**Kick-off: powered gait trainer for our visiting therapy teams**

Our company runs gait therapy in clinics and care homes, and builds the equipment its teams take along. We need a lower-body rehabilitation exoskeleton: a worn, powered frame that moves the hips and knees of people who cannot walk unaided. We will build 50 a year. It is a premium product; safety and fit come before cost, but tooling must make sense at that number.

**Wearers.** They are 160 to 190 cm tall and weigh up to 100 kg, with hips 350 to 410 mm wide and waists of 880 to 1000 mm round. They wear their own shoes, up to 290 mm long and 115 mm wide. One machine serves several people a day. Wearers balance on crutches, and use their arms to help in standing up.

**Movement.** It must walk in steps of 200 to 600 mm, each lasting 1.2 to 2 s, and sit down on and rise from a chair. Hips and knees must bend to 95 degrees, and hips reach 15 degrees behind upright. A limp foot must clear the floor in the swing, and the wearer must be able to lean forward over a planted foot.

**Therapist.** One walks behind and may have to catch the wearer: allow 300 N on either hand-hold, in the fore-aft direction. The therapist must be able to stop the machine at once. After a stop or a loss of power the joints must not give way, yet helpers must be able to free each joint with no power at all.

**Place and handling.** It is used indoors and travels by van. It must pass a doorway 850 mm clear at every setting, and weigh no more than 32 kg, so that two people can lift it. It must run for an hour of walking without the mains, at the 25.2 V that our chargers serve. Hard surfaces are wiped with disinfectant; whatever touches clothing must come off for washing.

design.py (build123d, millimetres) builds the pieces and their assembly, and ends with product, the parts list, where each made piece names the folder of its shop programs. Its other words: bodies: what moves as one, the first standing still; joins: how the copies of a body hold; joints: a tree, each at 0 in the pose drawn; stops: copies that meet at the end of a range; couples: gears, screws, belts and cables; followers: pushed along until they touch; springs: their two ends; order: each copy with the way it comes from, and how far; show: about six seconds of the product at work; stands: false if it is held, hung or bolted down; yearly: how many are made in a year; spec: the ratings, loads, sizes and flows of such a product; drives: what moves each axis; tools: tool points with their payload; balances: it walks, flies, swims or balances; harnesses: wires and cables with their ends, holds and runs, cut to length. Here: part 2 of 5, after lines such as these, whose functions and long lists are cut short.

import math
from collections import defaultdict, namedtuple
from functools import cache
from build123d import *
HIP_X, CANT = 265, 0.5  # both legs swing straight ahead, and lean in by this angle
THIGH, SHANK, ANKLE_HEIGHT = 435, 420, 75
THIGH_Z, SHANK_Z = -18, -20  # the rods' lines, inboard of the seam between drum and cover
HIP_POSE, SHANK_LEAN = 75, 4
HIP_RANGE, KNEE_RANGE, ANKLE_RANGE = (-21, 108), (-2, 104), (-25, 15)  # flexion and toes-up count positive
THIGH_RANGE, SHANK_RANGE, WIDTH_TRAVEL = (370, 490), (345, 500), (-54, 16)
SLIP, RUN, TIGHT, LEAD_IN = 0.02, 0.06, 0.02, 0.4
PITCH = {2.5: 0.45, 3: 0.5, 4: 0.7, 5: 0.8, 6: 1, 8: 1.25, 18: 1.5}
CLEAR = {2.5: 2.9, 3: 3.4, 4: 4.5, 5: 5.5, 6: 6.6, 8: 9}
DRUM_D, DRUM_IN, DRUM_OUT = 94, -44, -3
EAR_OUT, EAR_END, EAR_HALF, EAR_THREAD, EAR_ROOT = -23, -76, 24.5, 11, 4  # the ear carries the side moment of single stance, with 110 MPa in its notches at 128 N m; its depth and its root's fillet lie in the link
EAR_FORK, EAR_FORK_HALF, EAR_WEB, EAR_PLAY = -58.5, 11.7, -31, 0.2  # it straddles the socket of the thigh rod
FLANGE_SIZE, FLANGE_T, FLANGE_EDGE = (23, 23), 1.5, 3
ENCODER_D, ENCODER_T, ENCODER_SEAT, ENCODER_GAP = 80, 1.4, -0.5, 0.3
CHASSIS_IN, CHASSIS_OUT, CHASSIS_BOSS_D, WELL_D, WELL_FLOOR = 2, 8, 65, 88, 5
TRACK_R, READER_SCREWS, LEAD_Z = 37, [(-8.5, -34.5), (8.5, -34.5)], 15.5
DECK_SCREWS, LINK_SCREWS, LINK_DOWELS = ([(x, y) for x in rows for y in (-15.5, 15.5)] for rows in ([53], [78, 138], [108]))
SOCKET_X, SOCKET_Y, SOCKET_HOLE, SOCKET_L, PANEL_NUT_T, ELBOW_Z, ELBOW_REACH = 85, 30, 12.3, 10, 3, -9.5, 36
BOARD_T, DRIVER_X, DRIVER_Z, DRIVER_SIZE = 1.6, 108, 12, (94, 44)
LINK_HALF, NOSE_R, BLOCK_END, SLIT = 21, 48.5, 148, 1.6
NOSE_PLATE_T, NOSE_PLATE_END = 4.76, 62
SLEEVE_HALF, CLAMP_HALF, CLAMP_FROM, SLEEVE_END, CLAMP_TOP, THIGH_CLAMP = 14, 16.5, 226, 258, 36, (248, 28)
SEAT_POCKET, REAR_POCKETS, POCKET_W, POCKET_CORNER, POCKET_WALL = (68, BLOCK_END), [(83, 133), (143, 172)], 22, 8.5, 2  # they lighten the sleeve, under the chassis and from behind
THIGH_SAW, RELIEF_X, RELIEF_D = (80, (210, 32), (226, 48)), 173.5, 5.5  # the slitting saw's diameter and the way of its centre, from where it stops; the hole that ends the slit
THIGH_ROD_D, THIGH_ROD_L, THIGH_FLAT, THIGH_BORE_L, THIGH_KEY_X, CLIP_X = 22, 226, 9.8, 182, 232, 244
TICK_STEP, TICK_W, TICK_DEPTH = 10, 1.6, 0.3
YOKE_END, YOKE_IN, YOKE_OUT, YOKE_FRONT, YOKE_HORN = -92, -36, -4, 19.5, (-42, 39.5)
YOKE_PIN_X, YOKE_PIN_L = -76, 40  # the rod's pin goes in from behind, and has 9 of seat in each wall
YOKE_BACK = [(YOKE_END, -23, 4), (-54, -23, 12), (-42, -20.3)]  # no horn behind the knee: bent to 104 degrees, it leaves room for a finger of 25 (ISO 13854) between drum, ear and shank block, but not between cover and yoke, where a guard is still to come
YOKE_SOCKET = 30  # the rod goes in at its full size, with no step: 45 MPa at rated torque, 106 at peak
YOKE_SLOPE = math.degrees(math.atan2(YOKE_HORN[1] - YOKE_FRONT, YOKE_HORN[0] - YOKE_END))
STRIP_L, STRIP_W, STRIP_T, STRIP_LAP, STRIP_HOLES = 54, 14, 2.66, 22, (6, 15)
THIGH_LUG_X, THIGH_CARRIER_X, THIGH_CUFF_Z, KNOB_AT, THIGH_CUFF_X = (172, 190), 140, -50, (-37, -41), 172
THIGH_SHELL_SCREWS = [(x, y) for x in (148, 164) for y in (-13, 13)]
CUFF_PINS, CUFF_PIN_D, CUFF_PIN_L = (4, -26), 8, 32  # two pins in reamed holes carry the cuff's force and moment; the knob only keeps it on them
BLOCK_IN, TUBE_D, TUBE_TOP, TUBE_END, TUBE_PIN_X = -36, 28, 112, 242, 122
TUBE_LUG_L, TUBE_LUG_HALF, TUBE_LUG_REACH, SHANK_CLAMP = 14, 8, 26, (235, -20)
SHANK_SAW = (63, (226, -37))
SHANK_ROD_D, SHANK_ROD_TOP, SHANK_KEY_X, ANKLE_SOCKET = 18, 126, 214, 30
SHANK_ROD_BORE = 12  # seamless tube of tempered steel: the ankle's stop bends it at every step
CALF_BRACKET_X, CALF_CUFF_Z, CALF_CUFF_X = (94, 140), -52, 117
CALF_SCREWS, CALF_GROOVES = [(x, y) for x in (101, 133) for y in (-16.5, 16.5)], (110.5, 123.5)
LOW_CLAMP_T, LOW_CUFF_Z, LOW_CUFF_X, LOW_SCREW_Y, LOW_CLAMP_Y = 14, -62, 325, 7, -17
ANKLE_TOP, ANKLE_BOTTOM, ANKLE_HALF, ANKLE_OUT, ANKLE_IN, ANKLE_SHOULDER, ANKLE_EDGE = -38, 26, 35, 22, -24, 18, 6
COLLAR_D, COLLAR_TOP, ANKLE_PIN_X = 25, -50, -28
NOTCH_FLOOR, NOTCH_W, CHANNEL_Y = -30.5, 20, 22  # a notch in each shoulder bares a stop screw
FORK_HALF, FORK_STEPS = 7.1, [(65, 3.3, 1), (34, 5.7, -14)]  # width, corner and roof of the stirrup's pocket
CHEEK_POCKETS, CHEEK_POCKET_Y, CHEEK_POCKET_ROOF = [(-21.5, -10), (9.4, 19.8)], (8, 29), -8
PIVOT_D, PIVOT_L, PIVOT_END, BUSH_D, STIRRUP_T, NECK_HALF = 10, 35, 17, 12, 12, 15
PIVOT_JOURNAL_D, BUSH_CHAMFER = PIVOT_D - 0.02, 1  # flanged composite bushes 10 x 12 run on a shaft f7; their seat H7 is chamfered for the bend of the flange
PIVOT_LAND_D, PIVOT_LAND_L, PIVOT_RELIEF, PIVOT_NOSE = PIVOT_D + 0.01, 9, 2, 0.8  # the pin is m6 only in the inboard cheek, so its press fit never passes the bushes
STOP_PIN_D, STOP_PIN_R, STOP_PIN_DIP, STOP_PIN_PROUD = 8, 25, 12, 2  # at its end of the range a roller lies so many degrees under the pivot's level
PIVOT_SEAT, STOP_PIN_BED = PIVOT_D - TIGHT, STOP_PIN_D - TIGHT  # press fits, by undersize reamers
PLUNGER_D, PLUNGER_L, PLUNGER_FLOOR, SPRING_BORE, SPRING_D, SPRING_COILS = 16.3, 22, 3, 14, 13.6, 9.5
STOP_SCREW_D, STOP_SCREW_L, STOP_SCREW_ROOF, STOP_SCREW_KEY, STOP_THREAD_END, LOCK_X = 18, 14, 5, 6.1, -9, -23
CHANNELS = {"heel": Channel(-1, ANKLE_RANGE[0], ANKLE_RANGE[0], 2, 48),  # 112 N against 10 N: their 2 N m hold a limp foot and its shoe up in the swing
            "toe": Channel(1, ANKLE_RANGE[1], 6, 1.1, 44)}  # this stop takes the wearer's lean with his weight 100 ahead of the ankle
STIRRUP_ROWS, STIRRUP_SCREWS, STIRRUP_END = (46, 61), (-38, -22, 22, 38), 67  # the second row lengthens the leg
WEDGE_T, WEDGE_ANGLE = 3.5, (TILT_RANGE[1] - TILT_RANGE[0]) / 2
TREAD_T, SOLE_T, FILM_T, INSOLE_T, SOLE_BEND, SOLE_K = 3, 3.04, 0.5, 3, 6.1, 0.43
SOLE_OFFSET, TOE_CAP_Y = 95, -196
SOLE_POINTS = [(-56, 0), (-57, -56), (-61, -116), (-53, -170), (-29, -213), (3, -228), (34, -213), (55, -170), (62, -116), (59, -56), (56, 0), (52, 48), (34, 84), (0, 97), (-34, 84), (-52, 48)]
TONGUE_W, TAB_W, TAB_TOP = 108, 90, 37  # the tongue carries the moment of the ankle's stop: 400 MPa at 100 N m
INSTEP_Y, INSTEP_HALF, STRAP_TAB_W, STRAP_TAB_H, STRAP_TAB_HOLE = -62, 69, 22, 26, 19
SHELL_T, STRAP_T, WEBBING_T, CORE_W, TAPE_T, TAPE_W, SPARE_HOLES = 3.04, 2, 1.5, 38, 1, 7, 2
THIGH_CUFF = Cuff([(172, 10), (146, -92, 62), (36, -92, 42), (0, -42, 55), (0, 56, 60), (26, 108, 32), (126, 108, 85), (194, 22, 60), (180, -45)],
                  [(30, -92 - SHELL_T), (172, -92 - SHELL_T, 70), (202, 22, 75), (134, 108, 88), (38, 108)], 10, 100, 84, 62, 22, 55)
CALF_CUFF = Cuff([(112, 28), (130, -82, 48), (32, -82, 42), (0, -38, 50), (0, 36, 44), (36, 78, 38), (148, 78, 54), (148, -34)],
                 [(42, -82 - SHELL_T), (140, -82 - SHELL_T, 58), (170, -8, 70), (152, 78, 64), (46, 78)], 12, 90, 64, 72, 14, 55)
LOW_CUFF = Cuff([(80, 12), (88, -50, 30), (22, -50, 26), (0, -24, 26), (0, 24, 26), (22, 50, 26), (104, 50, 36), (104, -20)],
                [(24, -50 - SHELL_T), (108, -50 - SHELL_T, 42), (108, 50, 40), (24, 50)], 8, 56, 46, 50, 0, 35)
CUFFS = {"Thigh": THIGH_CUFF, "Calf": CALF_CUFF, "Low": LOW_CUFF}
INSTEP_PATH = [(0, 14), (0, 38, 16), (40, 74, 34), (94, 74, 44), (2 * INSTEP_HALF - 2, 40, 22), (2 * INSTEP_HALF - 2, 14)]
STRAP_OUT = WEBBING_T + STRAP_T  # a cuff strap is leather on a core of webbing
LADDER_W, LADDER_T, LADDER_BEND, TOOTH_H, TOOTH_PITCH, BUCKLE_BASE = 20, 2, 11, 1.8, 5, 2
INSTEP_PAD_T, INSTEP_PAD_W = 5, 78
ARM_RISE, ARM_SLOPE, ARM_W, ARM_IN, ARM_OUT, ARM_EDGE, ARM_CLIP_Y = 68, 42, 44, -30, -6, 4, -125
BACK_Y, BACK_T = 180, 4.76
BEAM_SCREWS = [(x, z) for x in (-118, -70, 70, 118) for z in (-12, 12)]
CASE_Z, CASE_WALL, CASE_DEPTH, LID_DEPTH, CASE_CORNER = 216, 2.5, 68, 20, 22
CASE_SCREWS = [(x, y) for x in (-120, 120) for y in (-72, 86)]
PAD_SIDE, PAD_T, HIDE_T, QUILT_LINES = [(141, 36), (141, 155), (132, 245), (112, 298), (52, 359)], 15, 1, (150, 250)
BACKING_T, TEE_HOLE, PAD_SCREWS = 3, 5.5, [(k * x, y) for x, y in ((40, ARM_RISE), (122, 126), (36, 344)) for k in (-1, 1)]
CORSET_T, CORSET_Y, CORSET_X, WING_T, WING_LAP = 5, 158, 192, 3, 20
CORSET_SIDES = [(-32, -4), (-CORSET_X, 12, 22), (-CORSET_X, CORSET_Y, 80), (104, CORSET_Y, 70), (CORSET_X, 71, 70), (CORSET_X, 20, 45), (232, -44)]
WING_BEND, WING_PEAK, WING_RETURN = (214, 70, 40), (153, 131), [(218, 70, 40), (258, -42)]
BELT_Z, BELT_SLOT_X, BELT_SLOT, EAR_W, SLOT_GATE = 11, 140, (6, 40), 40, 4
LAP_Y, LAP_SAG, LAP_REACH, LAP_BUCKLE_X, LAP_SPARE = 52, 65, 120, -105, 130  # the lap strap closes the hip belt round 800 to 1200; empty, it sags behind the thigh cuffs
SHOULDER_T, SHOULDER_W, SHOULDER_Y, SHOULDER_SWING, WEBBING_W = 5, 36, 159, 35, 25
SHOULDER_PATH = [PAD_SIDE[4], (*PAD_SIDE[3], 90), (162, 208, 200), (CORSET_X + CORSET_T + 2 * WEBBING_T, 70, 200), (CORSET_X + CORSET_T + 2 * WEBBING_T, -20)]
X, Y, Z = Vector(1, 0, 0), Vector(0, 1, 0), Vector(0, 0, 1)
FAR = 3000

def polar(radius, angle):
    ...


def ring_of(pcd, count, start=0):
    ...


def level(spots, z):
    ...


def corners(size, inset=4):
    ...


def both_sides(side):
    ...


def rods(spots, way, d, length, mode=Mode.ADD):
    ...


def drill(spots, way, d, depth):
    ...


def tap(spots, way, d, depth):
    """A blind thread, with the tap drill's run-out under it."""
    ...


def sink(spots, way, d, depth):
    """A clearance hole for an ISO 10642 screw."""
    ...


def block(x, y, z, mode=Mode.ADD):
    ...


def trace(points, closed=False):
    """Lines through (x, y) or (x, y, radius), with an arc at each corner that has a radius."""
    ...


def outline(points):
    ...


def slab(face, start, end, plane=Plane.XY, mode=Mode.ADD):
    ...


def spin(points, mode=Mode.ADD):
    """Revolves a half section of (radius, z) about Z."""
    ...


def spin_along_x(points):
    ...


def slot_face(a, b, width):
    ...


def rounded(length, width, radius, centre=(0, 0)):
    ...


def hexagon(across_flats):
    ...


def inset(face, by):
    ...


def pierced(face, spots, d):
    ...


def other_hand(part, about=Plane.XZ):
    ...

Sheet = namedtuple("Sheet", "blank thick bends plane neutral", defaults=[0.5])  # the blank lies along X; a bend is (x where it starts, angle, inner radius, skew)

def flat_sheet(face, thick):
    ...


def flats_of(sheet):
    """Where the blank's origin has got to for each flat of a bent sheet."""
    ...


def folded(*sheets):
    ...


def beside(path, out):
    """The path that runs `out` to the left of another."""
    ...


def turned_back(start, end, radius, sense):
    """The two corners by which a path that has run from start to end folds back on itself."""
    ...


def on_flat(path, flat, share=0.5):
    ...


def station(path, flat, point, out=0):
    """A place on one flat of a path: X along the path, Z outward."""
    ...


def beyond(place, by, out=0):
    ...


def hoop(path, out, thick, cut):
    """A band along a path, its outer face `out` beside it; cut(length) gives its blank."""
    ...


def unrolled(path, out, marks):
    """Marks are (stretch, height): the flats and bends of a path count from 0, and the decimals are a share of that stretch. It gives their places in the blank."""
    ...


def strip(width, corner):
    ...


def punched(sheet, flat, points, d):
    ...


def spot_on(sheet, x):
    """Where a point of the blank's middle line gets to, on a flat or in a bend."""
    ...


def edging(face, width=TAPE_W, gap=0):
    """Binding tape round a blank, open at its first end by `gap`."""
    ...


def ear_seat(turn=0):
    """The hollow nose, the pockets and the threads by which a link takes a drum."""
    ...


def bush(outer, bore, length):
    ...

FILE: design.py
@cache
def make_encoder_reader():
    with BuildPart() as reader:
        block((-11.5, 11.5), (-40, -30), (WELL_FLOOR, WELL_FLOOR + BOARD_T))
        rods([(0, -TRACK_R, WELL_FLOOR)], -Z, 6, WELL_FLOOR - ENCODER_SEAT - ENCODER_T - ENCODER_GAP)
        block((-4, 4), (-38, -30.5), (WELL_FLOOR, LEAD_Z + 1.5))
        drill(level(READER_SCREWS, WELL_FLOOR), Z, CLEAR[2.5], BOARD_T)
    return reader.part


@cache
def make_key(size, length):
    with BuildPart() as key:
        slab(slot_face((0, -(length - size) / 2), (0, (length - size) / 2), size), -size, 0, Plane.XZ)
    return key.part


OUTLET_MOUTH, INSERT_D, PIN_PLUG_DROP = -8, 8.2, 6


@cache
def make_bus_socket():
    """An inlet, whose pins are dead while its cable is off. Its flange bears on z = 0; the pins are left off"""
    with BuildPart() as socket:
        slab(hexagon(14), -2, 0)
        rods([(0, 0, 0)], Z, 12, SOCKET_L)
        rods([(0, 0, -2)], -Z, 12, 6)
        drill([(0, 0, -2)], -Z, INSERT_D + 0.2, 6)
    return socket.part


@cache
def make_bus_outlet():
    """Its live contacts are sleeves, sunk in the insulator (IEC 61076-2-111)."""
    with BuildPart() as outlet:
        spin([(0, SOCKET_L), (6, SOCKET_L), (6, 0), (7.4, 0), (7.4, OUTLET_MOUTH), (6, OUTLET_MOUTH), (6, -1.5), (INSERT_D / 2, -1.5), (INSERT_D / 2, OUTLET_MOUTH + 0.5), (0, OUTLET_MOUTH + 0.5)])
        slab(hexagon(15), -1.5, 0)
        drill(level(ring_of(5, 5), OUTLET_MOUTH), Z, 1.6, 6)
    return outlet.part


def ribbed_relief(start, way, length):
    rods([start], way, 9, length)
    for k in range(int(length / 3)):
        rods([Vector(start) + way * (3 * k + 1.2)], way, 11.4 - 0.25 * k, 1.8)


def pin_shroud():
    """The threaded nose of a plug that goes into an outlet; its pins are left off"""
    rods([(0, 0, -2)], Z, 12, PIN_PLUG_DROP)
    drill([(0, 0, -2)], Z, INSERT_D + 0.2, PIN_PLUG_DROP)


@cache
def make_elbow_plug(pins=False):
    with BuildPart() as plug:
        rods([(0, 0, -2)], -Z, 15, 14.5)
        fillet(plug.edges().group_by(Axis.Z)[0], 2)
        rods([(0, 0, ELBOW_Z)], X, 11.6, 12)
        ribbed_relief((12, 0, ELBOW_Z), X, ELBOW_REACH - 12)
        if pins:
            pin_shroud()
        else:
            drill([(0, 0, -2)], -Z, 12, 6.5)
    return plug.part


@cache
def make_straight_plug():
    with BuildPart() as plug:
        rods([(0, 0, -2)], -Z, 15, 19)
        ribbed_relief((0, 0, -21), -Z, ELBOW_REACH - 21)
        pin_shroud()
    return plug.part


@cache
def make_blanking_plug():
    with BuildPart() as plug:
        rods([(0, 0, 0)], -Z, 15, 2)
        rods([(0, 0, 0)], Z, 12, SOCKET_L)
        block((-5, 5), (-0.6, 0.6), (-2, -0.8), Mode.SUBTRACT)
    return plug.part


PANEL_SOCKET_L = 9


@cache
def make_panel_socket():
    """Its four contacts are sleeves, sunk in the insulator."""
    with BuildPart() as socket:
        spin([(0, -PANEL_SOCKET_L), (6, -PANEL_SOCKET_L), (6, 0), (7, 0), (7, 6), (5.5, 6), (5.5, 4.5), (0, 4.5)])
        slab(rounded(*FLANGE_SIZE, FLANGE_EDGE), 0, FLANGE_T)
        drill(level(corners(FLANGE_SIZE, FLANGE_EDGE), 0), Z, CLEAR[2.5], FLANGE_T)
        drill(level(ring_of(5, 4, 45), 0), Z, 1.2, 5)
    return socket.part


@cache
def make_charge_socket():
    with BuildPart() as socket:
        spin([(0, -PANEL_SOCKET_L), (6, -PANEL_SOCKET_L), (6, 0), (8.5, 0), (8.5, 1.5), (6, 1.5), (6, 5), (4.7, 5), (4.7, 0), (0, 0)])
        rods(level(ring_of(5, 2, 45), 0), Z, 1, 4)
    return socket.part


@cache
def make_panel_nut(d, across_flats):
    with BuildPart() as nut:
        slab(hexagon(across_flats), -PANEL_NUT_T, 0)
        drill([(0, 0, 0)], -Z, d, PANEL_NUT_T)
    return nut.part


# ---------------------------------------------------------------- thigh
def saw_slit(saw, z):
    d, *centres = saw
    for a, b in zip(centres, [*centres[1:], (centres[-1][0] + 2 * d, centres[-1][1])]):
        slab(slot_face(a, b, d), z - SLIT / 2, z + SLIT / 2, mode=Mode.SUBTRACT)


def chassis_seat():
    """The hollow nose that hugs the drum, and the holes by which a drive sits on its link."""
    drill([(0, 0, CHASSIS_IN)], -Z, 2 * NOSE_R, CHASSIS_IN - DRUM_IN)
    block((0, NOSE_PLATE_END + 0.3), (-LINK_HALF, LINK_HALF), (CHASSIS_IN - NOSE_PLATE_T, CHASSIS_IN), Mode.SUBTRACT)
    tap(level(DECK_SCREWS, CHASSIS_IN - NOSE_PLATE_T), -Z, 5, 10.5)
    tap(level(LINK_SCREWS, CHASSIS_IN), -Z, 5, 11.5)
    drill(level(LINK_DOWELS, CHASSIS_IN), -Z, 5, 7)


def nose_plate_sheet():
    """Steel between the chassis and the link's nose, where the side moment bears and would fret them."""
    with BuildSketch() as plate:
        add(outline([(0, -LINK_HALF), (NOSE_PLATE_END, -LINK_HALF), (NOSE_PLATE_END, LINK_HALF), (0, LINK_HALF)]))
        Circle(NOSE_R, mode=Mode.SUBTRACT)
        fillet(plate.vertices().filter_by(lambda v: abs(v.Y) > 1), 0.5)
    return Sheet(plate.face(), NOSE_PLATE_T, [], Plane.XY.offset(CHASSIS_IN - NOSE_PLATE_T))


@cache
def make_nose_plate():
    with BuildPart() as plate:
        add(folded(nose_plate_sheet()))
        drill(level(DECK_SCREWS, CHASSIS_IN), -Z, CLEAR[5], NOSE_PLATE_T)
    return plate.part


@cache
def make_right_thigh_sleeve():
    def pocket(start, end, middle):
        return rounded(end - start, POCKET_W, POCKET_CORNER, ((start + end) / 2, middle))

    out, inner, wide, floor = THIGH_Z + SLEEVE_HALF, THIGH_Z - SLEEVE_HALF, CLAMP_HALF - SLEEVE_HALF, THIGH_ROD_D / 2 + POCKET_WALL
    with BuildPart() as sleeve:
        slab(outline([(40, CHASSIS_IN), (BLOCK_END + 4, CHASSIS_IN, 8), (BLOCK_END + 20, out, 20), (CLAMP_FROM - 10, out, 20), (CLAMP_FROM, out + wide), (SLEEVE_END, out + wide, 2), (SLEEVE_END, inner - wide, 2),
                      (CLAMP_FROM, inner - wide), (CLAMP_FROM - 10, inner, 20), (72, inner, 8), (58, -22, 12), (40, -22)]), -CLAMP_TOP, LINK_HALF, Plane.XZ)
        slab(outline([(30, LINK_HALF), (CLAMP_FROM - 14, LINK_HALF, 12), (CLAMP_FROM + 1, CLAMP_TOP), (30, CLAMP_TOP)]), DRUM_IN, CHASSIS_IN, mode=Mode.SUBTRACT)
        chassis_seat()
        drill([(SLEEVE_END, 0, THIGH_Z)], -X, THIGH_ROD_D, THIGH_BORE_L)
        slab(pocket(*SEAT_POCKET, 0), THIGH_Z + floor, CHASSIS_IN, mode=Mode.SUBTRACT)
        for ends in REAR_POCKETS:
            slab(pocket(*ends, inner + POCKET_WALL + POCKET_W / 2), floor, LINK_HALF, Plane.XZ, Mode.SUBTRACT)
        saw_slit(THIGH_SAW, THIGH_Z)
        drill([(*THIGH_CLAMP, out + wide)], -Z, CLEAR[6], CLAMP_HALF)
        drill([(*THIGH_CLAMP, THIGH_Z)], -Z, 6, CLAMP_HALF)
        drill([(RELIEF_X, LINK_HALF, THIGH_Z)], -Y, RELIEF_D, LINK_HALF)
        drill([(THIGH_KEY_X, 0, THIGH_Z)], -Z, 5, CLAMP_HALF)
        drill([(CLIP_X, -LINK_HALF, THIGH_Z)], Y, 4, LINK_HALF)
        tap([(sum(THIGH_LUG_X) / 2, y, inner) for _, y in LINK_DOWELS], Z, 5, 9)
    return sleeve.part


@cache
def make_left_thigh_sleeve():
    return other_hand(make_right_thigh_sleeve())


def rod_section(d, start, end):
    r = (d - RUN) / 2
    return [(r - 1, start), (r, start + 1), (r, end - 1), (r - 1, end)]


THIGH_ROD_END = THIGH + YOKE_END + YOKE_SOCKET
THIGH_ROD_SECTION = rod_section(THIGH_ROD_D, THIGH_ROD_END - THIGH_ROD_L, THIGH_ROD_END)
THIGH_GROOVE = [THIGH_KEY_X + THIGH - length for length in reversed(THIGH_RANGE)]
THIGH_TICKS = [SLEEVE_END + THIGH - length for length in range(THIGH_RANGE[0], THIGH_RANGE[1] + 1, TICK_STEP)]
THIGH_FLAT_END = THIGH_TICKS[0] + TICK_STEP
GROOVE_W, THIGH_GROOVE_FLOOR, SHANK_GROOVE_FLOOR = 5.1, 6, 7


@cache
def make_thigh_rod():
    """Scale and groove lie on the neutral axis of the knee's torque."""
    (_, start), (_, end) = THIGH_ROD_SECTION[0], THIGH_ROD_SECTION[-1]
    with BuildPart() as rod:
        spin_along_x([(0, start), *THIGH_ROD_SECTION, (0, end)])
        block((start, THIGH_FLAT_END), (-THIGH_ROD_D, THIGH_ROD_D), (THIGH_FLAT, THIGH_ROD_D), Mode.SUBTRACT)
        for x in THIGH_TICKS:
            block((x - TICK_W / 2, x + TICK_W / 2), (-THIGH_ROD_D, THIGH_ROD_D), (THIGH_FLAT - TICK_DEPTH, THIGH_ROD_D), Mode.SUBTRACT)
        slab(slot_face(*((x, 0) for x in THIGH_GROOVE), GROOVE_W), -THIGH_ROD_D, -THIGH_GROOVE_FLOOR, mode=Mode.SUBTRACT)
        drill([(THIGH + YOKE_PIN_X, THIGH_ROD_D / 2, 0)], -Y, 5 + SLIP, THIGH_ROD_D)
    return rod.part


STRIP_PLACE = Pos(*YOKE_HORN, YOKE_OUT - STRIP_W / 2) * Rot(0, 0, YOKE_SLOPE) * Pos(-STRIP_LAP, 0, 0) * Rot(-90, 0, 0)


@cache
def make_right_knee_yoke():
    x, y = YOKE_HORN
    with BuildPart() as yoke:
        slab(outline([*YOKE_BACK, (x + 6, y - 13), (x, y), (YOKE_END, YOKE_FRONT, 4)]), YOKE_IN, YOKE_OUT)
        block((EAR_END - EAR_PLAY, 0), (-y, y), (YOKE_IN, EAR_WEB + EAR_PLAY), Mode.SUBTRACT)
        ear_seat()
        drill([(YOKE_END, 0, THIGH_Z)], X, THIGH_ROD_D, YOKE_SOCKET + 0.5)
        drill([(YOKE_PIN_X, YOKE_BACK[0][1], THIGH_Z)], Y, 5, YOKE_PIN_L + 3.5)
        tap([(STRIP_PLACE * Pos(s, 0, 0)).position for s in STRIP_HOLES], -Plane(STRIP_PLACE).z_dir, 3, 6.5)
    return yoke.part


@cache
def make_left_knee_yoke():
    return other_hand(make_right_knee_yoke())


def guard_strip_sheet():
    return Sheet(strip(STRIP_W, 1.5)(STRIP_L), STRIP_T, [(STRIP_LAP + 12, -17.5, 10, 0)], Plane.XY)


@cache
def make_guard_strip():
    """A scuff strip over the seam of yoke and drum; under a knock its tip rests on the drum."""
    with BuildPart() as guard:
        add(folded(guard_strip_sheet()))
        sink([(x, 0, STRIP_T) for x in STRIP_HOLES], -Z, 3, STRIP_T)
    return guard.part


def cuff_mount_outline(inner, outer):
    return outline([(LINK_HALF, outer), (LINK_HALF, inner, 2), (KNOB_AT[0] - 9, inner, 7), (KNOB_AT[0] - 9, outer, 7)])


@cache
def make_thigh_cuff_lug():
    """It and the carrier are drawn about the knob's level"""
    half = (THIGH_Z - SLEEVE_HALF - THIGH_CUFF_Z) / 2
    with BuildPart() as lug:
        slab(cuff_mount_outline(-half, half), *THIGH_LUG_X, Plane.YZ)
        for side in (-1, 1):
            spots = [(sum(THIGH_LUG_X) / 2, y, side * half) for _, y in LINK_DOWELS]
            drill(spots, Z * -side, 9, 5.5)
        drill(spots, -Z, CLEAR[5], 2 * half)
        drill([(THIGH_LUG_X[0], KNOB_AT[0], 0)], X, CLEAR[6], 18)
        drill([(THIGH_LUG_X[0], y, 0) for y in CUFF_PINS], X, CUFF_PIN_D + SLIP, 18)
    return lug.part


@cache
def make_thigh_cuff_carrier():
    half = (THIGH_Z - SLEEVE_HALF - THIGH_CUFF_Z) / 2
    with BuildPart() as carrier:
        slab(cuff_mount_outline(-half, half), THIGH_CARRIER_X, THIGH_LUG_X[0], Plane.YZ)
        tap([(THIGH_LUG_X[0], KNOB_AT[0], 0)], -X, 6, 14)
        drill([(THIGH_LUG_X[0], y, 0) for y in CUFF_PINS], -X, CUFF_PIN_D, CUFF_PIN_L / 2 + 1)
        drill(level(THIGH_SHELL_SCREWS, half), -Z, 4, 2 * half)
    return carrier.part


@cache
def make_cuff_knob():
    with BuildPart() as knob:
        spin([(0, -30), (3, -30), (3, 0), (6, 0), (6, 3), (8.5, 3, 1), (8.5, 14, 4), (0, 14)])
    return knob.part


# ---------------------------------------------------------------- shank
@cache
def make_shank_block():
    with BuildPart() as head:
        slab(outline([(40, CHASSIS_IN), (BLOCK_END, CHASSIS_IN), (BLOCK_END, BLOCK_IN, 3), (84, BLOCK_IN), (68, -18, 10), (40, -18)]), -LINK_HALF, LINK_HALF, Plane.XZ)
        chassis_seat()
        drill([(BLOCK_END, 0, SHANK_Z)], -X, SHANK_ROD_D + 1, BLOCK_END)
        drill([(BLOCK_END, 0, SHANK_Z)], -X, TUBE_D, BLOCK_END - TUBE_TOP + 1)
        drill([(TUBE_PIN_X, 0, CHASSIS_IN)], -Z, 5, CHASSIS_IN - SHANK_Z)
        tap(level(CALF_SCREWS, BLOCK_IN), Z, 4, 7.5)
    return head.part


TUBE_SECTION = [*rod_section(TUBE_D, TUBE_TOP, TUBE_END)[:2], ((TUBE_D - RUN) / 2, TUBE_END)]
TUBE_KEY_SEAT = TUBE_D / 2 - 0.5


@cache
def make_right_shank_sleeve():
    with BuildPart() as sleeve:
        spin_along_x([(0, TUBE_TOP), *TUBE_SECTION, (0, TUBE_END)])
        with BuildSketch(Plane.YZ.offset(TUBE_END)) as lug:
            Circle(TUBE_D / 2 + 0.5)
            add(outline([(0, TUBE_LUG_HALF), (-TUBE_LUG_REACH, TUBE_LUG_HALF, 1.5), (-TUBE_LUG_REACH, -TUBE_LUG_HALF, 1.5), (0, -TUBE_LUG_HALF)]))
            fillet([v for v in lug.vertices() if -TUBE_D / 2 < v.X < 0], 3.5)
        extrude(amount=-TUBE_LUG_L)
        drill([(TUBE_TOP, 0, 0)], X, SHANK_ROD_D, TUBE_END - TUBE_TOP)
        saw_slit(SHANK_SAW, 0)
        drill([(*SHANK_CLAMP, TUBE_LUG_HALF)], -Z, CLEAR[5], TUBE_LUG_HALF)
        drill([(*SHANK_CLAMP, 0)], -Z, 5, TUBE_LUG_HALF)
        drill([(SHANK_KEY_X, 0, TUBE_D / 2)], -Z, 5, TUBE_D / 2)
        drill([(TUBE_PIN_X, 0, TUBE_D / 2)], -Z, 5 + SLIP, TUBE_D / 2)
        drill([(SHANK_KEY_X, 0, TUBE_KEY_SEAT)], Z, 9, 1)
    return sleeve.part


@cache
def make_left_shank_sleeve():
    return other_hand(make_right_shank_sleeve())


SHANK_ROD_SECTION = rod_section(SHANK_ROD_D, SHANK_ROD_TOP, SHANK + COLLAR_TOP + ANKLE_SOCKET)
SHANK_GROOVE = [SHANK_KEY_X + SHANK - length for length in reversed(SHANK_RANGE)]


@cache
def make_shank_rod():
    with BuildPart() as rod:
        spin_along_x([(SHANK_ROD_BORE / 2, SHANK_ROD_TOP), *SHANK_ROD_SECTION, (SHANK_ROD_BORE / 2, SHANK_ROD_SECTION[-1][1])])
        slab(slot_face(*((x, 0) for x in SHANK_GROOVE), GROOVE_W), SHANK_GROOVE_FLOOR, SHANK_ROD_D, mode=Mode.SUBTRACT)
        drill([(SHANK + ANKLE_PIN_X, 0, SHANK_ROD_D / 2)], -Z, 5 + SLIP, SHANK_ROD_D)
    return rod.part


@cache
def make_calf_bracket():
    (top, bottom), half = CALF_BRACKET_X, LINK_HALF
    with BuildPart() as bracket:
        slab(rounded(bottom - top, 2 * half, 3, ((top + bottom) / 2, 0)), CALF_CUFF_Z, BLOCK_IN)
        for x in (top - 1, bottom + 1):
            drill([(x, 0, BLOCK_IN)], -Z, 15, BLOCK_IN - CALF_CUFF_Z)
        drill([(x, y, BLOCK_IN) for x in CALF_GROOVES for y in (-half, half)], -Z, 8, BLOCK_IN - CALF_CUFF_Z)
        slab(rounded(22, 26, 6, (CALF_CUFF_X, 0)), CALF_CUFF_Z, BLOCK_IN, mode=Mode.SUBTRACT)
        drill(level(CALF_SCREWS, BLOCK_IN), -Z, CLEAR[4], BLOCK_IN - CALF_CUFF_Z)
    return bracket.part


@cache
def make_low_cuff_clamp():
    reach, half = LOW_CUFF_Z - SHANK_Z, LOW_CLAMP_T / 2
    with BuildPart() as clamp:
        slab(outline([(14, 13, 11), (LOW_CLAMP_Y - 6, 13, 2), (LOW_CLAMP_Y - 6, -11, 3), (-8, -18, 5), (-8, -26, 8), (-13, -32, 4), (-13, reach), (13, reach), (13, -32, 4), (8, -26, 8), (8, -18, 8), (14, -9, 8)]), -half, half, Plane.YZ)
        drill([(-half, 0, 0)], X, SHANK_ROD_D, LOW_CLAMP_T)
        block((-half, half), (LOW_CLAMP_Y - 6, 0), (-SLIT / 2, SLIT / 2), Mode.SUBTRACT)
        drill([(0, LOW_CLAMP_Y, 13)], -Z, CLEAR[5], 13)
        drill([(0, LOW_CLAMP_Y, 13)], -Z, 9, 5)
        drill([(0, LOW_CLAMP_Y, 0)], -Z, 5, 17)
        tap([(0, -LOW_SCREW_Y, reach), (0, LOW_SCREW_Y, reach)], Z, 4, 9)
    return clamp.part


# ---------------------------------------------------------------- ankle and foot
def ankle_outline():
    side = [(ANKLE_TOP, ANKLE_HALF, ANKLE_SHOULDER), (ANKLE_BOTTOM, ANKLE_HALF, 8)]
    return outline([*side, *((p[0], -p[1], *p[2:]) for p in reversed(side))])


CHANNEL_MOUTHS = [(NOTCH_FLOOR, k * CHANNEL_Y, 0) for k in (-1, 1)]


@cache
def make_ankle_housing():
    near, far = CHEEK_POCKET_Y
    with BuildPart() as housing:
        slab(ankle_outline(), ANKLE_IN, ANKLE_OUT)
        fillet(housing.edges().group_by(Axis.Z)[-1], ANKLE_EDGE)
        rods([(ANKLE_TOP, 0, 0)], -X, COLLAR_D, ANKLE_TOP - COLLAR_TOP)
        for width, corner, roof in FORK_STEPS:
            slab(rounded(width, 2 * FORK_HALF, corner), roof, ANKLE_BOTTOM, Plane.YZ, Mode.SUBTRACT)
        for k in (-1, 1):
            slab(rounded(ANKLE_HALF, NOTCH_W, 3.3, (k * (COLLAR_D / 2 + 0.2 + ANKLE_HALF / 2), 0)), ANKLE_TOP, NOTCH_FLOOR, Plane.YZ, Mode.SUBTRACT)
            for low, high in CHEEK_POCKETS:
                slab(rounded(far - near, high - low, 5.1, (k * (near + far) / 2, (low + high) / 2)), CHEEK_POCKET_ROOF, ANKLE_BOTTOM, Plane.YZ, Mode.SUBTRACT)
            drill([(LOCK_X, k * CHANNEL_Y, ANKLE_IN)], Z, 5, -ANKLE_IN)
        drill([(COLLAR_TOP, 0, 0)], X, SHANK_ROD_D, ANKLE_SOCKET + 0.5)
        drill([(ANKLE_PIN_X, 0, ANKLE_IN)], Z, 5, PIVOT_END + 1.5 - ANKLE_IN)
        drill([(0, 0, ANKLE_IN)], Z, PIVOT_SEAT, PIVOT_END + 0.5 - ANKLE_IN)
        drill([(0, 0, ANKLE_IN)], Z, 4, ANKLE_OUT - ANKLE_IN)  # to knock the pivot out
        drill(CHANNEL_MOUTHS, X, STOP_SCREW_D - PITCH[STOP_SCREW_D], ANKLE_BOTTOM - NOTCH_FLOOR)
        drill(CHANNEL_MOUTHS, X, STOP_SCREW_D, STOP_THREAD_END - NOTCH_FLOOR)
    return housing.part


def stop_pin_at(channel, toes_up=0):
    return polar(STOP_PIN_R, channel.way * (90 - STOP_PIN_DIP - abs(channel.end - toes_up)))


def plunger_foot(channel, toes_up):
    return stop_pin_at(channel, toes_up)[0] - STOP_PIN_D / 2

@cache
def make_stirrup():
    middle = sum(ANKLE_RANGE) / 2

    def edge(channel):
        """An arm, whose ledge lies level in the middle of the range, the neck and the foot."""
        (x, y), k = stop_pin_at(channel, middle), channel.way
        ledge = x - STOP_PIN_D / 2 + STOP_PIN_PROUD
        arm = [(-11.5, k * 12.5, 10), (ledge, k * 10.5, 3.3), (ledge, y + k * 6.8, 2), (ledge + 9, y + k * 3.5, 5)]
        return [*((*tuple(Vector(u, v).rotate(Axis.Z, -middle))[:2], r) for u, v, r in arm), (ANKLE_BOTTOM + 1, k * NECK_HALF, 6), (TAB_TOP, k * NECK_HALF, 6), (TAB_TOP, k * TAB_W / 2, 4), (STIRRUP_END, k * TAB_W / 2, 4)]

    with BuildPart() as stirrup:
        slab(outline(edge(CHANNELS["heel"]) + edge(CHANNELS["toe"])[::-1]), -STIRRUP_T / 2, STIRRUP_T / 2)
        drill([(0, 0, STIRRUP_T / 2)], -Z, BUSH_D, STIRRUP_T)
        chamfer(stirrup.edges().filter_by(GeomType.CIRCLE).filter_by(lambda edge: edge.is_closed), BUSH_CHAMFER)
        drill(level(map(stop_pin_at, CHANNELS.values()), STIRRUP_T / 2), -Z, STOP_PIN_BED, STIRRUP_T)
        drill([(x, y, STIRRUP_T / 2) for x in STIRRUP_ROWS for y in STIRRUP_SCREWS], -Z, 6, STIRRUP_T)
        drill([(x, 0, STIRRUP_T / 2) for x in STIRRUP_ROWS], -Z, 4, STIRRUP_T)
    return stirrup.part


PIVOT_JOURNAL_END, PIVOT_LAND_START, PIVOT_ROOT_R = PIVOT_L - PIVOT_LAND_L - PIVOT_RELIEF, PIVOT_L - PIVOT_LAND_L, PIVOT_JOURNAL_D / 2 - LEAD_IN
PIVOT_SECTION = [(PIVOT_ROOT_R, 0), (PIVOT_JOURNAL_D / 2, PIVOT_NOSE), (PIVOT_JOURNAL_D / 2, PIVOT_JOURNAL_END),
                 (PIVOT_ROOT_R, PIVOT_JOURNAL_END + PIVOT_NOSE), (PIVOT_ROOT_R, PIVOT_LAND_START - PIVOT_NOSE),  # the relief, whose flank leads the land in
                 (PIVOT_LAND_D / 2, PIVOT_LAND_START), (PIVOT_LAND_D / 2, PIVOT_L - LEAD_IN), (PIVOT_LAND_D / 2 - LEAD_IN, PIVOT_L)]


@cache
def make_ankle_pin():
    with BuildPart() as pin:
        spin([(0, 0), *PIVOT_SECTION, (0, PIVOT_L)])
    return pin.part


PLUNGER_SECTION = [(PLUNGER_D / 2 - LEAD_IN, 0), (PLUNGER_D / 2, LEAD_IN), (PLUNGER_D / 2, PLUNGER_L - 0.2), (PLUNGER_D / 2 - 0.2, PLUNGER_L)]
STOP_SCREW_SECTION = [(STOP_SCREW_D / 2 - 1, 0), (STOP_SCREW_D / 2, 1), (STOP_SCREW_D / 2, STOP_SCREW_L - 1), (STOP_SCREW_D / 2 - 1, STOP_SCREW_L)]


@cache
def make_ankle_plunger():
    with BuildPart() as plunger:
        spin([(0, 0), *PLUNGER_SECTION, (0, PLUNGER_L)])
        drill([(0, 0, PLUNGER_FLOOR)], Z, SPRING_BORE, PLUNGER_L)
    return plunger.part


@cache
def make_stop_screw():
    with BuildPart() as screw:
        spin([(0, 0), *STOP_SCREW_SECTION, (0, STOP_SCREW_L)])
        drill([(0, 0, 0)], Z, SPRING_BORE, STOP_SCREW_L - STOP_SCREW_ROOF)
        slab(hexagon(STOP_SCREW_KEY), 0, STOP_SCREW_L, mode=Mode.SUBTRACT)
    return screw.part


@cache
def make_tilt_wedge():
    """Stacked between stirrup and sole, the two level the sole under an upright leg. With one on each face of the tab they do so under a leg that leans in or, turned end for end, out"""
    half = STIRRUP_ROWS[0] - TAB_TOP
    rise = half * math.tan(math.radians(WEDGE_ANGLE))
    with BuildPart() as wedge:
        slab(outline([(-half, 0), (half, 0), (half, WEDGE_T + rise), (-half, WEDGE_T - rise)]), -TAB_W / 2, TAB_W / 2, Plane.XZ)
        drill([(0, y, 0) for y in STIRRUP_SCREWS], Z, CLEAR[6], 2 * WEDGE_T)
        drill([(0, 0, 0)], Z, CLEAR[4], 2 * WEDGE_T)
    return wedge.part


@cache
def make_ankle_bush():
    with BuildPart() as liner:
        spin([((PIVOT_D + RUN) / 2, 1), (9, 1), (9, 0), (BUSH_D / 2, 0), (BUSH_D / 2, -5.9), ((PIVOT_D + RUN) / 2, -5.9)])
    return liner.part


def fitted_length(name, front):
    channel = CHANNELS[name]
    return round(plunger_foot(channel, front * SHANK_LEAN) - plunger_foot(channel, channel.setting) + PLUNGER_L - PLUNGER_FLOOR + STOP_SCREW_L - STOP_SCREW_ROOF, 2)


@cache
def make_ankle_spring(name, front):
    return bush(SPRING_D, SPRING_D - 2 * CHANNELS[name].wire, fitted_length(name, front))


# The right foot's pieces stand on the floor under the ankle: X inboard, Y to the heel.
SOLE_PLACE = Pos(SOLE_OFFSET, 0, 0)


@cache
def sole_outline():
    return Face(Wire([Edge.make_spline([Vector(*p) for p in SOLE_POINTS], periodic=True)]))


TAB_SEAT = Vector(STIRRUP_T / 2 + 2 * WEDGE_T, -STIRRUP_ROWS[0]).rotate(Axis.Z, CANT) + Vector(0, ANKLE_HEIGHT)  # inboard and up: where the screws pass the tab's outer face
TAB_RISE = (TAB_SEAT.Y - TREAD_T - (SOLE_BEND + SOLE_T) * (1 - math.sin(math.radians(CANT)))) / math.cos(math.radians(CANT))  # from the bend up to the screws
TAB_ROOT = TAB_SEAT.X + Vector(SOLE_BEND + SOLE_T, -TAB_RISE).rotate(Axis.Z, CANT).X


@cache
def footprint():
    with BuildSketch() as sole:
        add(SOLE_PLACE * sole_outline())
        add(outline([(TAB_ROOT + 1, -TAB_W / 2), (SOLE_OFFSET / 2 + 4, -TONGUE_W / 2), (SOLE_OFFSET / 2 + 4, TONGUE_W / 2), (TAB_ROOT + 1, TAB_W / 2)]))
        fillet([v for v in sole.vertices() if TAB_ROOT + 2 < v.X < SOLE_OFFSET / 2], 4)
    return sole.face()


def sole_plate_sheets():
    """The plate, which backs the whole pressure film, the tab for the stirrup, and the two tabs for the instep strap."""
    def tab(plane, lead, angle, height, width, row, holes):
        root = lead + math.radians(angle) * (SOLE_BEND + SOLE_K * SOLE_T)
        blank = outline([(0, -width / 2), (root + height, -width / 2, 5), (root + height, width / 2, 5), (0, width / 2)])
        for d, places in holes.items():
            blank = pierced(blank, [(root + row, y) for y in places], d)
        return Sheet(blank, SOLE_T, [(lead, angle, SOLE_BEND, 0)], Plane(Pos(0, 0, TREAD_T) * plane), SOLE_K)

    knee = SOLE_BEND + SOLE_T
    return [Sheet(footprint(), SOLE_T, [], Plane.XY.offset(TREAD_T)),
            tab(Pos(TAB_ROOT + 10, 0) * Rot(0, 0, 180), 10, 90 - CANT, TAB_RISE + STIRRUP_ROWS[0] - TAB_TOP, TAB_W, TAB_RISE, {7: STIRRUP_SCREWS, 5: [0]}),
            *(tab(SOLE_PLACE * Pos(0, INSTEP_Y) * Rot(0, 0, way) * Pos(40, 0), INSTEP_HALF - knee - 40, 90, STRAP_TAB_H - knee, STRAP_TAB_W, STRAP_TAB_HOLE - knee, {RIVET_HOLE: [0]}) for way in (0, 180))]


@cache
def make_right_sole_plate():
    return folded(*sole_plate_sheets())


@cache
def make_left_sole_plate():
    return other_hand(make_right_sole_plate(), Plane.YZ)


def tread_sheet():
    return flat_sheet(footprint(), TREAD_T)


def sole_part(y0, y1, by=0):
    return SOLE_PLACE * (inset(sole_outline(), by) & Pos(0, (y0 + y1) / 2) * Face.make_rect(FAR, y1 - y0)).face()


def insole_sheet():
    return flat_sheet(sole_part(TOE_CAP_Y + 0.5, FAR), INSOLE_T)


def toe_cap_sheet():
    return flat_sheet(sole_part(-FAR, TOE_CAP_Y - 0.5), INSOLE_T)


SENSOR_TAIL = (34, -38)


@cache
def make_sole_sensor():
    with BuildPart() as film:
        slab(sole_part(TOE_CAP_Y + 2, FAR), -FILM_T / 2, FILM_T / 2)
        block((SENSOR_TAIL[0] - 5, SOLE_OFFSET / 2), (SENSOR_TAIL[1] - 5, SENSOR_TAIL[1] + 5), (-FILM_T / 2, FILM_T / 2))
    return film.part


# ---------------------------------------------------------------- cuffs; their flats are: 1 the strap's anchor, 3 the seat, 4 the ladder's anchor, 5 the buckle
RIVET_HOLE, RIVET_CAP, POST_HOLE, LADDER_TAIL = 4.1, 0.8, 5.1, 13


def buckle_spot(cuff):
    return cuff.buckle_at, cuff.path[5][1]


def anchor_spot(cuff):
    return min(cuff.buckle_at, on_flat(cuff.path, 1)[0]), cuff.path[1][1]


def pad_sheet(cuff):
    return hoop(cuff.path, 0, cuff.pad_t, strip(cuff.pad_w, cuff.pad_w / 3))


def shell_sheet(cuff, screws):
    x, y = anchor_spot(cuff)
    sheet = hoop([(x + 14, y), *cuff.path[2:5], on_flat(cuff.path, 4, 0.9 if cuff is THIGH_CUFF else 1)], SHELL_T, SHELL_T, strip(cuff.pad_w - 4, 12))
    sheet = punched(sheet, 0, [(x, y, cuff.strap_shift * k) for k in {1, -1 if cuff.strap_shift else 1}], POST_HOLE)
    sheet = punched(sheet, 3, [(*on_flat(cuff.path, 4), cuff.strap_shift * k) for k in {1, -1 if cuff.strap_shift else 1}], POST_HOLE)
    return punched(sheet, 2, {(0, y, k * along) for along, y in screws for k in (-1, 1)}, CLEAR[4])  # one shell serves both legs


def plain_strap(cuff, core):
    """A strap's leather or its core, and the places and sizes of its holes."""
    out, thick, width = (WEBBING_T, WEBBING_T, CORE_W) if core else (STRAP_OUT, STRAP_T, cuff.strap_w)
    sheet = hoop(cuff.strap_path[::-1], out, thick, strip(width, width / 2 - (2 if core else 6)))
    buckle, anchor = ((flats_of(sheet)[flat].inverse() * Pos(spot)).position.X for flat, spot in ((0, buckle_spot(cuff)), (-1, anchor_spot(cuff))))
    spare = [anchor - k * cuff.hole_step for k in range(SPARE_HOLES + 1)]
    return sheet, [(buckle, RIVET_HOLE), *((x, POST_HOLE + (0 if core else 1)) for x in spare)]


def strap_sheet(cuff, core=False):
    sheet, holes = plain_strap(cuff, core)
    for x, d in holes:
        sheet = sheet._replace(blank=pierced(sheet.blank, [(x, 0)], d))
    return sheet


@cache
def make_cuff_strap(name, core=False):
    sheet, holes = plain_strap(CUFFS[name], core)
    with BuildPart() as strap:
        add(folded(sheet))
        for x, d in holes:
            mouth = Plane(spot_on(sheet, x)).offset(-1)
            drill([mouth.origin], mouth.z_dir, d, sheet.thick + 2)
    return strap.part


def binding_sheet(cuff):
    def tape(length):
        with BuildSketch() as blank:
            add(edging(strip(cuff.strap_w, cuff.strap_w / 2 - 6)(length), gap=LADDER_W + 10))
            if cuff.strap_shift:  # the wide straps are taped across behind the buckle
                with Locations((cuff.buckle_at - cuff.strap_path[-1][0] + 24, 1)):
                    Rectangle(TAPE_W, cuff.strap_w - 2 * TAPE_W)
        return blank.face()

    return hoop(cuff.strap_path[::-1], STRAP_OUT + TAPE_T, TAPE_T, tape)


def loop_panel_sheet():
    """The loop-fabric facing on the inboard side of the thigh pad."""
    path = THIGH_CUFF.path
    return hoop([on_flat(path, 6, 0), path[7], on_flat(path, 7, 0.7)], TAPE_T, TAPE_T, strip(THIGH_CUFF.pad_w - 20, 4))


def loop_patch_sheet():
    """A patch of the same on its front, beside the buckle."""
    path = THIGH_CUFF.path
    return hoop([on_flat(path, 4, 0.95), path[5], on_flat(path, 5, 0.4)], TAPE_T, TAPE_T, strip(28, 10))


def ladder(path, out, plain, rivet, hole=RIVET_HOLE):
    """A toothed strap whose back lies `out` beside the path; its first stretch is plain."""
    back = Wire(trace(beside(path, out)))

    def at(s, high):
        point = back.position_at(s / back.length) + Z.cross(back.tangent_at(s / back.length)) * high
        return point.X, point.Y

    marks = [k * TOOTH_PITCH for k in range(int(back.length / TOOTH_PITCH))]
    face = [at(s, high) for s in marks for high in ([LADDER_T, LADDER_T + TOOTH_H] if s > plain else [LADDER_T])]
    with BuildPart() as strap:
        with BuildSketch():
            with BuildLine():
                add(back)
                Polyline(at(0, 0), *face, at(back.length, LADDER_T), at(back.length, 0))
            make_face()
        extrude(amount=LADDER_W / 2, both=True)
        drill([rivet.position], Plane(rivet).z_dir, hole, 2 * LADDER_T)
    return strap.part


def cuff_ladder(cuff):
    (x, y), run, lift = buckle_spot(cuff), trace(cuff.path)[8].tangent_at(0), STRAP_OUT + BUCKLE_BASE - SHELL_T
    corner, anchor = (cuff.path[5][0] + lift * run.X / run.Y, y + lift, LADDER_BEND), station(cuff.path, 4, on_flat(cuff.path, 4))
    return ladder([beyond(anchor, -LADDER_TAIL), corner, (x + 42, y + lift)], SHELL_T, LADDER_TAIL + 8, anchor * Pos(0, 0, SHELL_T), POST_HOLE)


def thigh_shell_sheet():
    return shell_sheet(THIGH_CUFF, [(x - THIGH_CUFF_X, y) for x, y in THIGH_SHELL_SCREWS])


def calf_shell_sheet():
    return shell_sheet(CALF_CUFF, [(x - CALF_CUFF_X, y) for x, y in CALF_SCREWS])


def low_shell_sheet():
    return shell_sheet(LOW_CUFF, [(0, -LOW_SCREW_Y), (0, LOW_SCREW_Y)])


@cache
def make_thigh_ladder():
    return cuff_ladder(THIGH_CUFF)


@cache
def make_calf_ladder():
    return cuff_ladder(CALF_CUFF)


@cache
def make_low_ladder():
    return cuff_ladder(LOW_CUFF)


INSTEP_RIVETS = [(p[0], TREAD_T + STRAP_TAB_HOLE) for p in (INSTEP_PATH[0], INSTEP_PATH[-1])]
INSTEP_PAD_PATH = [on_flat(INSTEP_PATH, 1, 0), *INSTEP_PATH[2:4], on_flat(INSTEP_PATH, 3, 1)]


@cache
def make_instep_ladder():
    return ladder([*INSTEP_PATH[:3], on_flat(INSTEP_PATH, 2, 0.3)], BUCKLE_BASE, 16, station(INSTEP_PATH, 0, INSTEP_RIVETS[0], BUCKLE_BASE))


def instep_blank(length):
    half = INSTEP_PAD_W / 2
    return outline([(0, -23, 8), (length / 2, -half - 4, 80), (length, -23, 8), (length, 23, 8), (length / 2, half + 4, 80), (0, 23, 8)])


def instep_cover_sheet():
    return punched(hoop(INSTEP_PAD_PATH, 0, STRAP_T, instep_blank), 0, [on_flat(INSTEP_PATH, 1)], RIVET_HOLE)


def instep_pad_sheet():
    return hoop(INSTEP_PAD_PATH, -STRAP_T, INSTEP_PAD_T, instep_blank)


def instep_binding_sheet():
    def tape(length):
        with BuildSketch() as blank:
            add(edging(instep_blank(length), gap=LADDER_W + 8))
            with Locations(*((0.2 * length, k * (LADDER_W / 2 + 4 + INSTEP_PAD_W / 2)) for k in (-1, 1)), (0.55 * length, 0)):  # it is taped across twice
                Rectangle(TAPE_W, INSTEP_PAD_W)
            add(instep_blank(length), mode=Mode.INTERSECT)
        return blank.face()

    return hoop(INSTEP_PAD_PATH, TAPE_T, TAPE_T, tape)


def instep_strap_sheet():
    return punched(hoop([on_flat(INSTEP_PATH, 3, 0), *INSTEP_PATH[4:]], STRAP_T, STRAP_T, strip(STRAP_TAB_W, 4)), 1, [INSTEP_RIVETS[1]], RIVET_HOLE)


BUCKLE_PINS, BUCKLE_HALF = [(-11, 11), (5, 12), (14, 11)], LADDER_W / 2 + 2.5


@cache
def make_buckle():
    """Ratchet buckle: a channel for the ladder strap, a horseshoe lever that tightens it, and a tab that lets go."""
    with BuildPart() as buckle:
        slab(outline([(-17, 0), (19, 0), (20, 16, 5), (-18, 17, 6)]), -BUCKLE_HALF, BUCKLE_HALF, Plane.XZ)
        block((-20, 22), (2 - BUCKLE_HALF, BUCKLE_HALF - 2), (BUCKLE_BASE, 20), Mode.SUBTRACT)
        with BuildSketch(Plane(Pos(0, 0, 16) * Rot(0, -9, 0))):
            add(outline([(-20, -16, 4), (34, -18, 16), (34, 18, 16), (-20, 16, 4)]))
            add(outline([(-22, -9), (22, -10, 9), (22, 10, 9), (-22, 9)]), mode=Mode.SUBTRACT)
        extrude(amount=4.5)
        slab(outline([(12, 13), (12, 19, 2), (-8, 22, 8), (-28, 31, 1.5), (-30, 27, 1.5), (-12, 15)]), -7.5, 7.5, Plane.XZ)
        rods([(-3, -BUCKLE_HALF, 14)], Y, 4, 2 * BUCKLE_HALF)
        drill([(0, 0, BUCKLE_BASE)], -Z, RIVET_HOLE, BUCKLE_BASE)
        drill([(0, 0, BUCKLE_BASE)], -Z, 9.2, RIVET_CAP)
        drill([(x, -BUCKLE_HALF, z) for x, z in BUCKLE_PINS], Y, 3, 2 * BUCKLE_HALF)
    return buckle.part


@cache
def make_cap_rivet(grip, cap):
    with BuildPart() as rivet:
        spin([(0, BUCKLE_BASE), (4.5, BUCKLE_BASE), (4.5, BUCKLE_BASE - RIVET_CAP), (2, BUCKLE_BASE - RIVET_CAP), (2, -grip), (cap / 2, -grip), (cap / 2, -grip - RIVET_CAP), (0, -grip - RIVET_CAP)])
    return rivet.part


POST_L = 4.8


@cache
def make_screw_post():
    with BuildPart() as post:
        spin([(2, -POST_L), (2.5, -POST_L), (2.5, 0), (4.5, 0), (4.5, 1), (2, 1)])
    return post.part


@cache
def make_buckle_pins():
    with BuildPart() as pins:
        rods([(x, -BUCKLE_HALF, z) for x, z in BUCKLE_PINS], Y, 3, 2 * BUCKLE_HALF)
        for side in (-1, 1):
            rods([(x, side * BUCKLE_HALF, z) for x, z in BUCKLE_PINS], Y * side, 5.4, 1.2)
        block((BUCKLE_PINS[0][0], BUCKLE_PINS[-1][0]), (-6, 6), (10.6, 11.4))
    return pins.part


# ---------------------------------------------------------------- corset, back pad and shoulder straps
# Unfolded, corset and chest wing measure 1230: with all of the hook tape on their loop face they close round 800 to 1100
WING_TIP = turned_back(*CORSET_SIDES[-2:], 2 * CORSET_T + 0.2, -1)
WING_SEAM = station([WING_TIP[1][:2], WING_BEND[:2]], 0, WING_TIP[1][:2]) * Pos(2 * CORSET_T + 1, 0)
CORSET_PATH = [*CORSET_SIDES[:-1], *WING_TIP, beyond(WING_SEAM, WING_LAP)]
WING_RUN = beside([beyond(WING_SEAM, 0), WING_BEND, WING_PEAK], CORSET_T)
WING_PATH = [*WING_RUN[:2], *turned_back(*WING_RUN[1:], WING_T + 0.2, 1), *WING_RETURN]
CORSET_TOP = [(2.8, 53), (3.5, 94), (4, 132), (4.28, 158), (4.6, 132), (5, 84), (5.8, 82), (6.5, 110), (7.5, 146), (10, 172), (11, 194)]
WING_TOP = [(0.3, 196), (0.65, 194), (1, 200), (2.3, 222), (2.85, 237), (3, 232)]


@cache
def corset_sheet():
    """From the right flap's end, round the back, to the left wing's fold; heights count from the hip axis."""
    top = unrolled(CORSET_PATH, CORSET_T / 2, CORSET_TOP)

    def cloth(length):
        with BuildSketch() as blank:
            with BuildLine():
                Spline((0, 166), (40, 188), (86, 200), (124, 140), (156, 70), (195, 50), top[0])
                Spline(*top)
                Polyline(top[-1], (length, top[-1][1]), (length, 104), (top[-1][0], 104))
                Spline((top[-1][0], 104), (770, 52), (738, -4), (690, -56), (612, -112), (538, -168), (466, -188), (394, -168), (320, -112), (232, -54), (160, -18), (96, -4))
                Spline((96, -4), (56, 58), (20, 118), (0, 166))
            make_face()
        return blank.face()

    return hoop(CORSET_PATH, CORSET_T, CORSET_T, cloth)


def hem_sheet(path, out, marks):
    """Binding tape along an upper edge."""
    top = unrolled(path, out - TAPE_T / 2, marks)
    with BuildSketch() as tape:
        with BuildLine():
            for drop in (0, TAPE_W + 1):
                Spline(*((x, y - drop) for x, y in top))
            for x, y in (top[0], top[-1]):
                Line((x, y), (x, y - TAPE_W - 1))
        make_face()
    sheet = hoop(path, out, TAPE_T, lambda _: tape.face())
    first, last = (int(at // 2) for at, _ in (marks[0], marks[-1]))
    return Sheet(sheet.blank, TAPE_T, sheet.bends[first:last], Plane(flats_of(sheet)[first]))


def corset_binding_sheet():
    return hem_sheet(CORSET_PATH, 0, CORSET_TOP)


def on_flap(face, lift, thick):
    return Sheet(face, thick, [], corset_sheet().plane.offset(-lift - thick))


FLAP_BANDS, BAND_STEP = [((62, 157), 65, 40), ((116, 52), 24, 38)], 40.5  # middle, length and width of the webbing on the flap; the upper one is there twice
FLAP_SLANT = 30


def flap_facing_sheet():
    return on_flap(outline([(12, 164, 12), (82, 204, 16), (138, 106, 20), (138, -2, 9), (107, -2, 10)]), 0, STRAP_T)


def flap_binding_sheet():
    return on_flap(edging(flap_facing_sheet().blank), STRAP_T, TAPE_T)


def flap_band_sheet(k):
    middle, length, width = FLAP_BANDS[k]
    band = Pos(*middle) * Rot(0, 0, FLAP_SLANT) * rounded(length, width, 1)
    return on_flap((band & inset(flap_facing_sheet().blank, TAPE_W)).face(), STRAP_T, WEBBING_T)


def hook_tape_sheet():
    """Under the flap, and no higher than the wing that it lies on: 72 square centimetres engage, and hold about 600 N"""
    return Sheet(outline([(30, 105, 3), (135, 105, 3), (104, 179, 3), (27, 179, 3), (3, 164, 3)]), TAPE_T, [], corset_sheet().plane.offset(CORSET_T))


def chest_wing_sheet():
    top = unrolled(WING_PATH, WING_T / 2, WING_TOP)

    def cloth(length):
        with BuildSketch() as blank:
            with BuildLine():
                Spline(*top)
                add(trace([top[-1], (top[-1][0] + 14, top[-1][1]), (top[-1][0] + 90, 186), (length, 180, 24), (length, 104, 24), (0, 104), (0, top[0][1]), top[0]]))
            make_face()
        return blank.face()

    return hoop(WING_PATH, WING_T, WING_T, cloth)


def chest_binding_sheet():
    return hem_sheet(WING_PATH, WING_T + TAPE_T, WING_TOP)


def hip_belt_sheet():
    """It is sewn along the corset, passes through two slots and lies behind the back plate, so that the plate itself holds the pelvis"""
    skin, rear = beside(CORSET_PATH, CORSET_T), BACK_Y + BACK_T
    corner, (x, y, r) = trace(skin)[3], skin[2]
    part, way = corner.position_at(2 / 3), corner.tangent_at(2 / 3)
    right = [(x, part.Y + (x - part.X) * way.Y / way.X, r), (-BELT_SLOT_X, part.Y - (BELT_SLOT_X + part.X) * way.Y / way.X, 4)]
    left = [(BELT_SLOT_X, skin[3][0] + y - BELT_SLOT_X, 4), skin[4], on_flat(skin, 4, 1)]
    return hoop([on_flat(skin, 1, 0), *right, (-BELT_SLOT_X, rear, 2), (BELT_SLOT_X, rear, 2), *left], WEBBING_T, WEBBING_T, strip(CORE_W, 1))


def lap_strap_sheet(side):
    """The left half runs through the buckle's adjuster; the right one is sewn shut round its other bar"""
    x, gap = side * (CORSET_X + CORSET_T + 1.5 * WEBBING_T), 2 * EYE_R + WEBBING_T
    turn, (tail, lift) = LAP_BUCKLE_X + side * (CLASP_BAR - gap / 2), (LAP_SPARE, gap) if side > 0 else (24, WEBBING_T + 0.1)
    path = [(x, 15), (x, -LAP_REACH, 45), *((turn, -LAP_REACH - k * gap, gap / 2 - 0.25) for k in (0, 1)), (turn + side * tail, -LAP_REACH - lift)]
    return hoop(path, WEBBING_T / 2, WEBBING_T, strip(CORE_W, 1))


# The back's flat pieces: X across, Y up from the hip axis, Z forward from the back plate.
@cache
def pad_outline(by=0):
    return inset(outline(both_sides([(*p, 24) for p in PAD_SIDE])), by)


@cache
def pad_body(by=0):
    with BuildPart() as pad:
        slab(pad_outline(by), -by, PAD_T + HIDE_T - by)
        fillet(pad.edges().group_by(Axis.Z)[-1], 6 - by)
    return pad.part


def pad_backing_sheet():
    """The board that the cushion is upholstered on; six screws hold it to the plate"""
    blank = pierced(pad_outline(HIDE_T), [(x, ARM_RISE + z) for x, z in BEAM_SCREWS], 13)
    blank = pierced(blank, [(x, CASE_Z + y) for x, y in CASE_SCREWS if y < 0], 6)
    return Sheet(pierced(blank, PAD_SCREWS, TEE_HOLE - 0.3), BACKING_T, [], Plane.XY)


def back_pad_sheet():
    return Sheet(pad_outline(6), PAD_T - BACKING_T, [], Plane.XY.offset(BACKING_T))


@cache
def make_back_cover():
    with BuildPart() as hide:
        add(pad_body())
        add(pad_body(HIDE_T), mode=Mode.SUBTRACT)
    return hide.part


def quilting_sheet():
    """The tape that binds the cover's edge and crosses it twice."""
    with BuildSketch() as tape:
        add(edging(pad_outline(6), 9))
        with Locations(*((0, y) for y in QUILT_LINES)):
            Rectangle(FAR, 12)
        add(pad_outline(6), mode=Mode.INTERSECT)
    return Sheet(tape.face(), TAPE_T, [], Plane.XY.offset(PAD_T + HIDE_T))


def hook_panel_sheet():
    """It keeps the corset's loop face in place on the cushion"""
    return Sheet(rounded(140, WEBBING_W, 3, (0, ARM_RISE)), TAPE_T, [], Plane.XY.offset(PAD_T + HIDE_T))


CLASP_PLACE, RATCHET_PLACE = (station(SHOULDER_PATH, flat, on_flat(SHOULDER_PATH, flat, share)) for flat, share in ((1, 0.45), (2, 0.75)))
CLASP_GAP, RATCHET_GAP = (-20, 20), (-40, -26)  # where the side-release buckle and the ratchet part a strap


def shoulder_blank(length):
    side = [(0, WEBBING_W / 2), (20, SHOULDER_W / 2, 80), (length, SHOULDER_W / 2, 6)]
    return outline([*side, *((p[0], -p[1], *p[2:]) for p in reversed(side))])


EYE_R, EYE_TURN = 1.75, 196
SLANT_PLACE = station(SHOULDER_PATH, 0, SHOULDER_PATH[0])
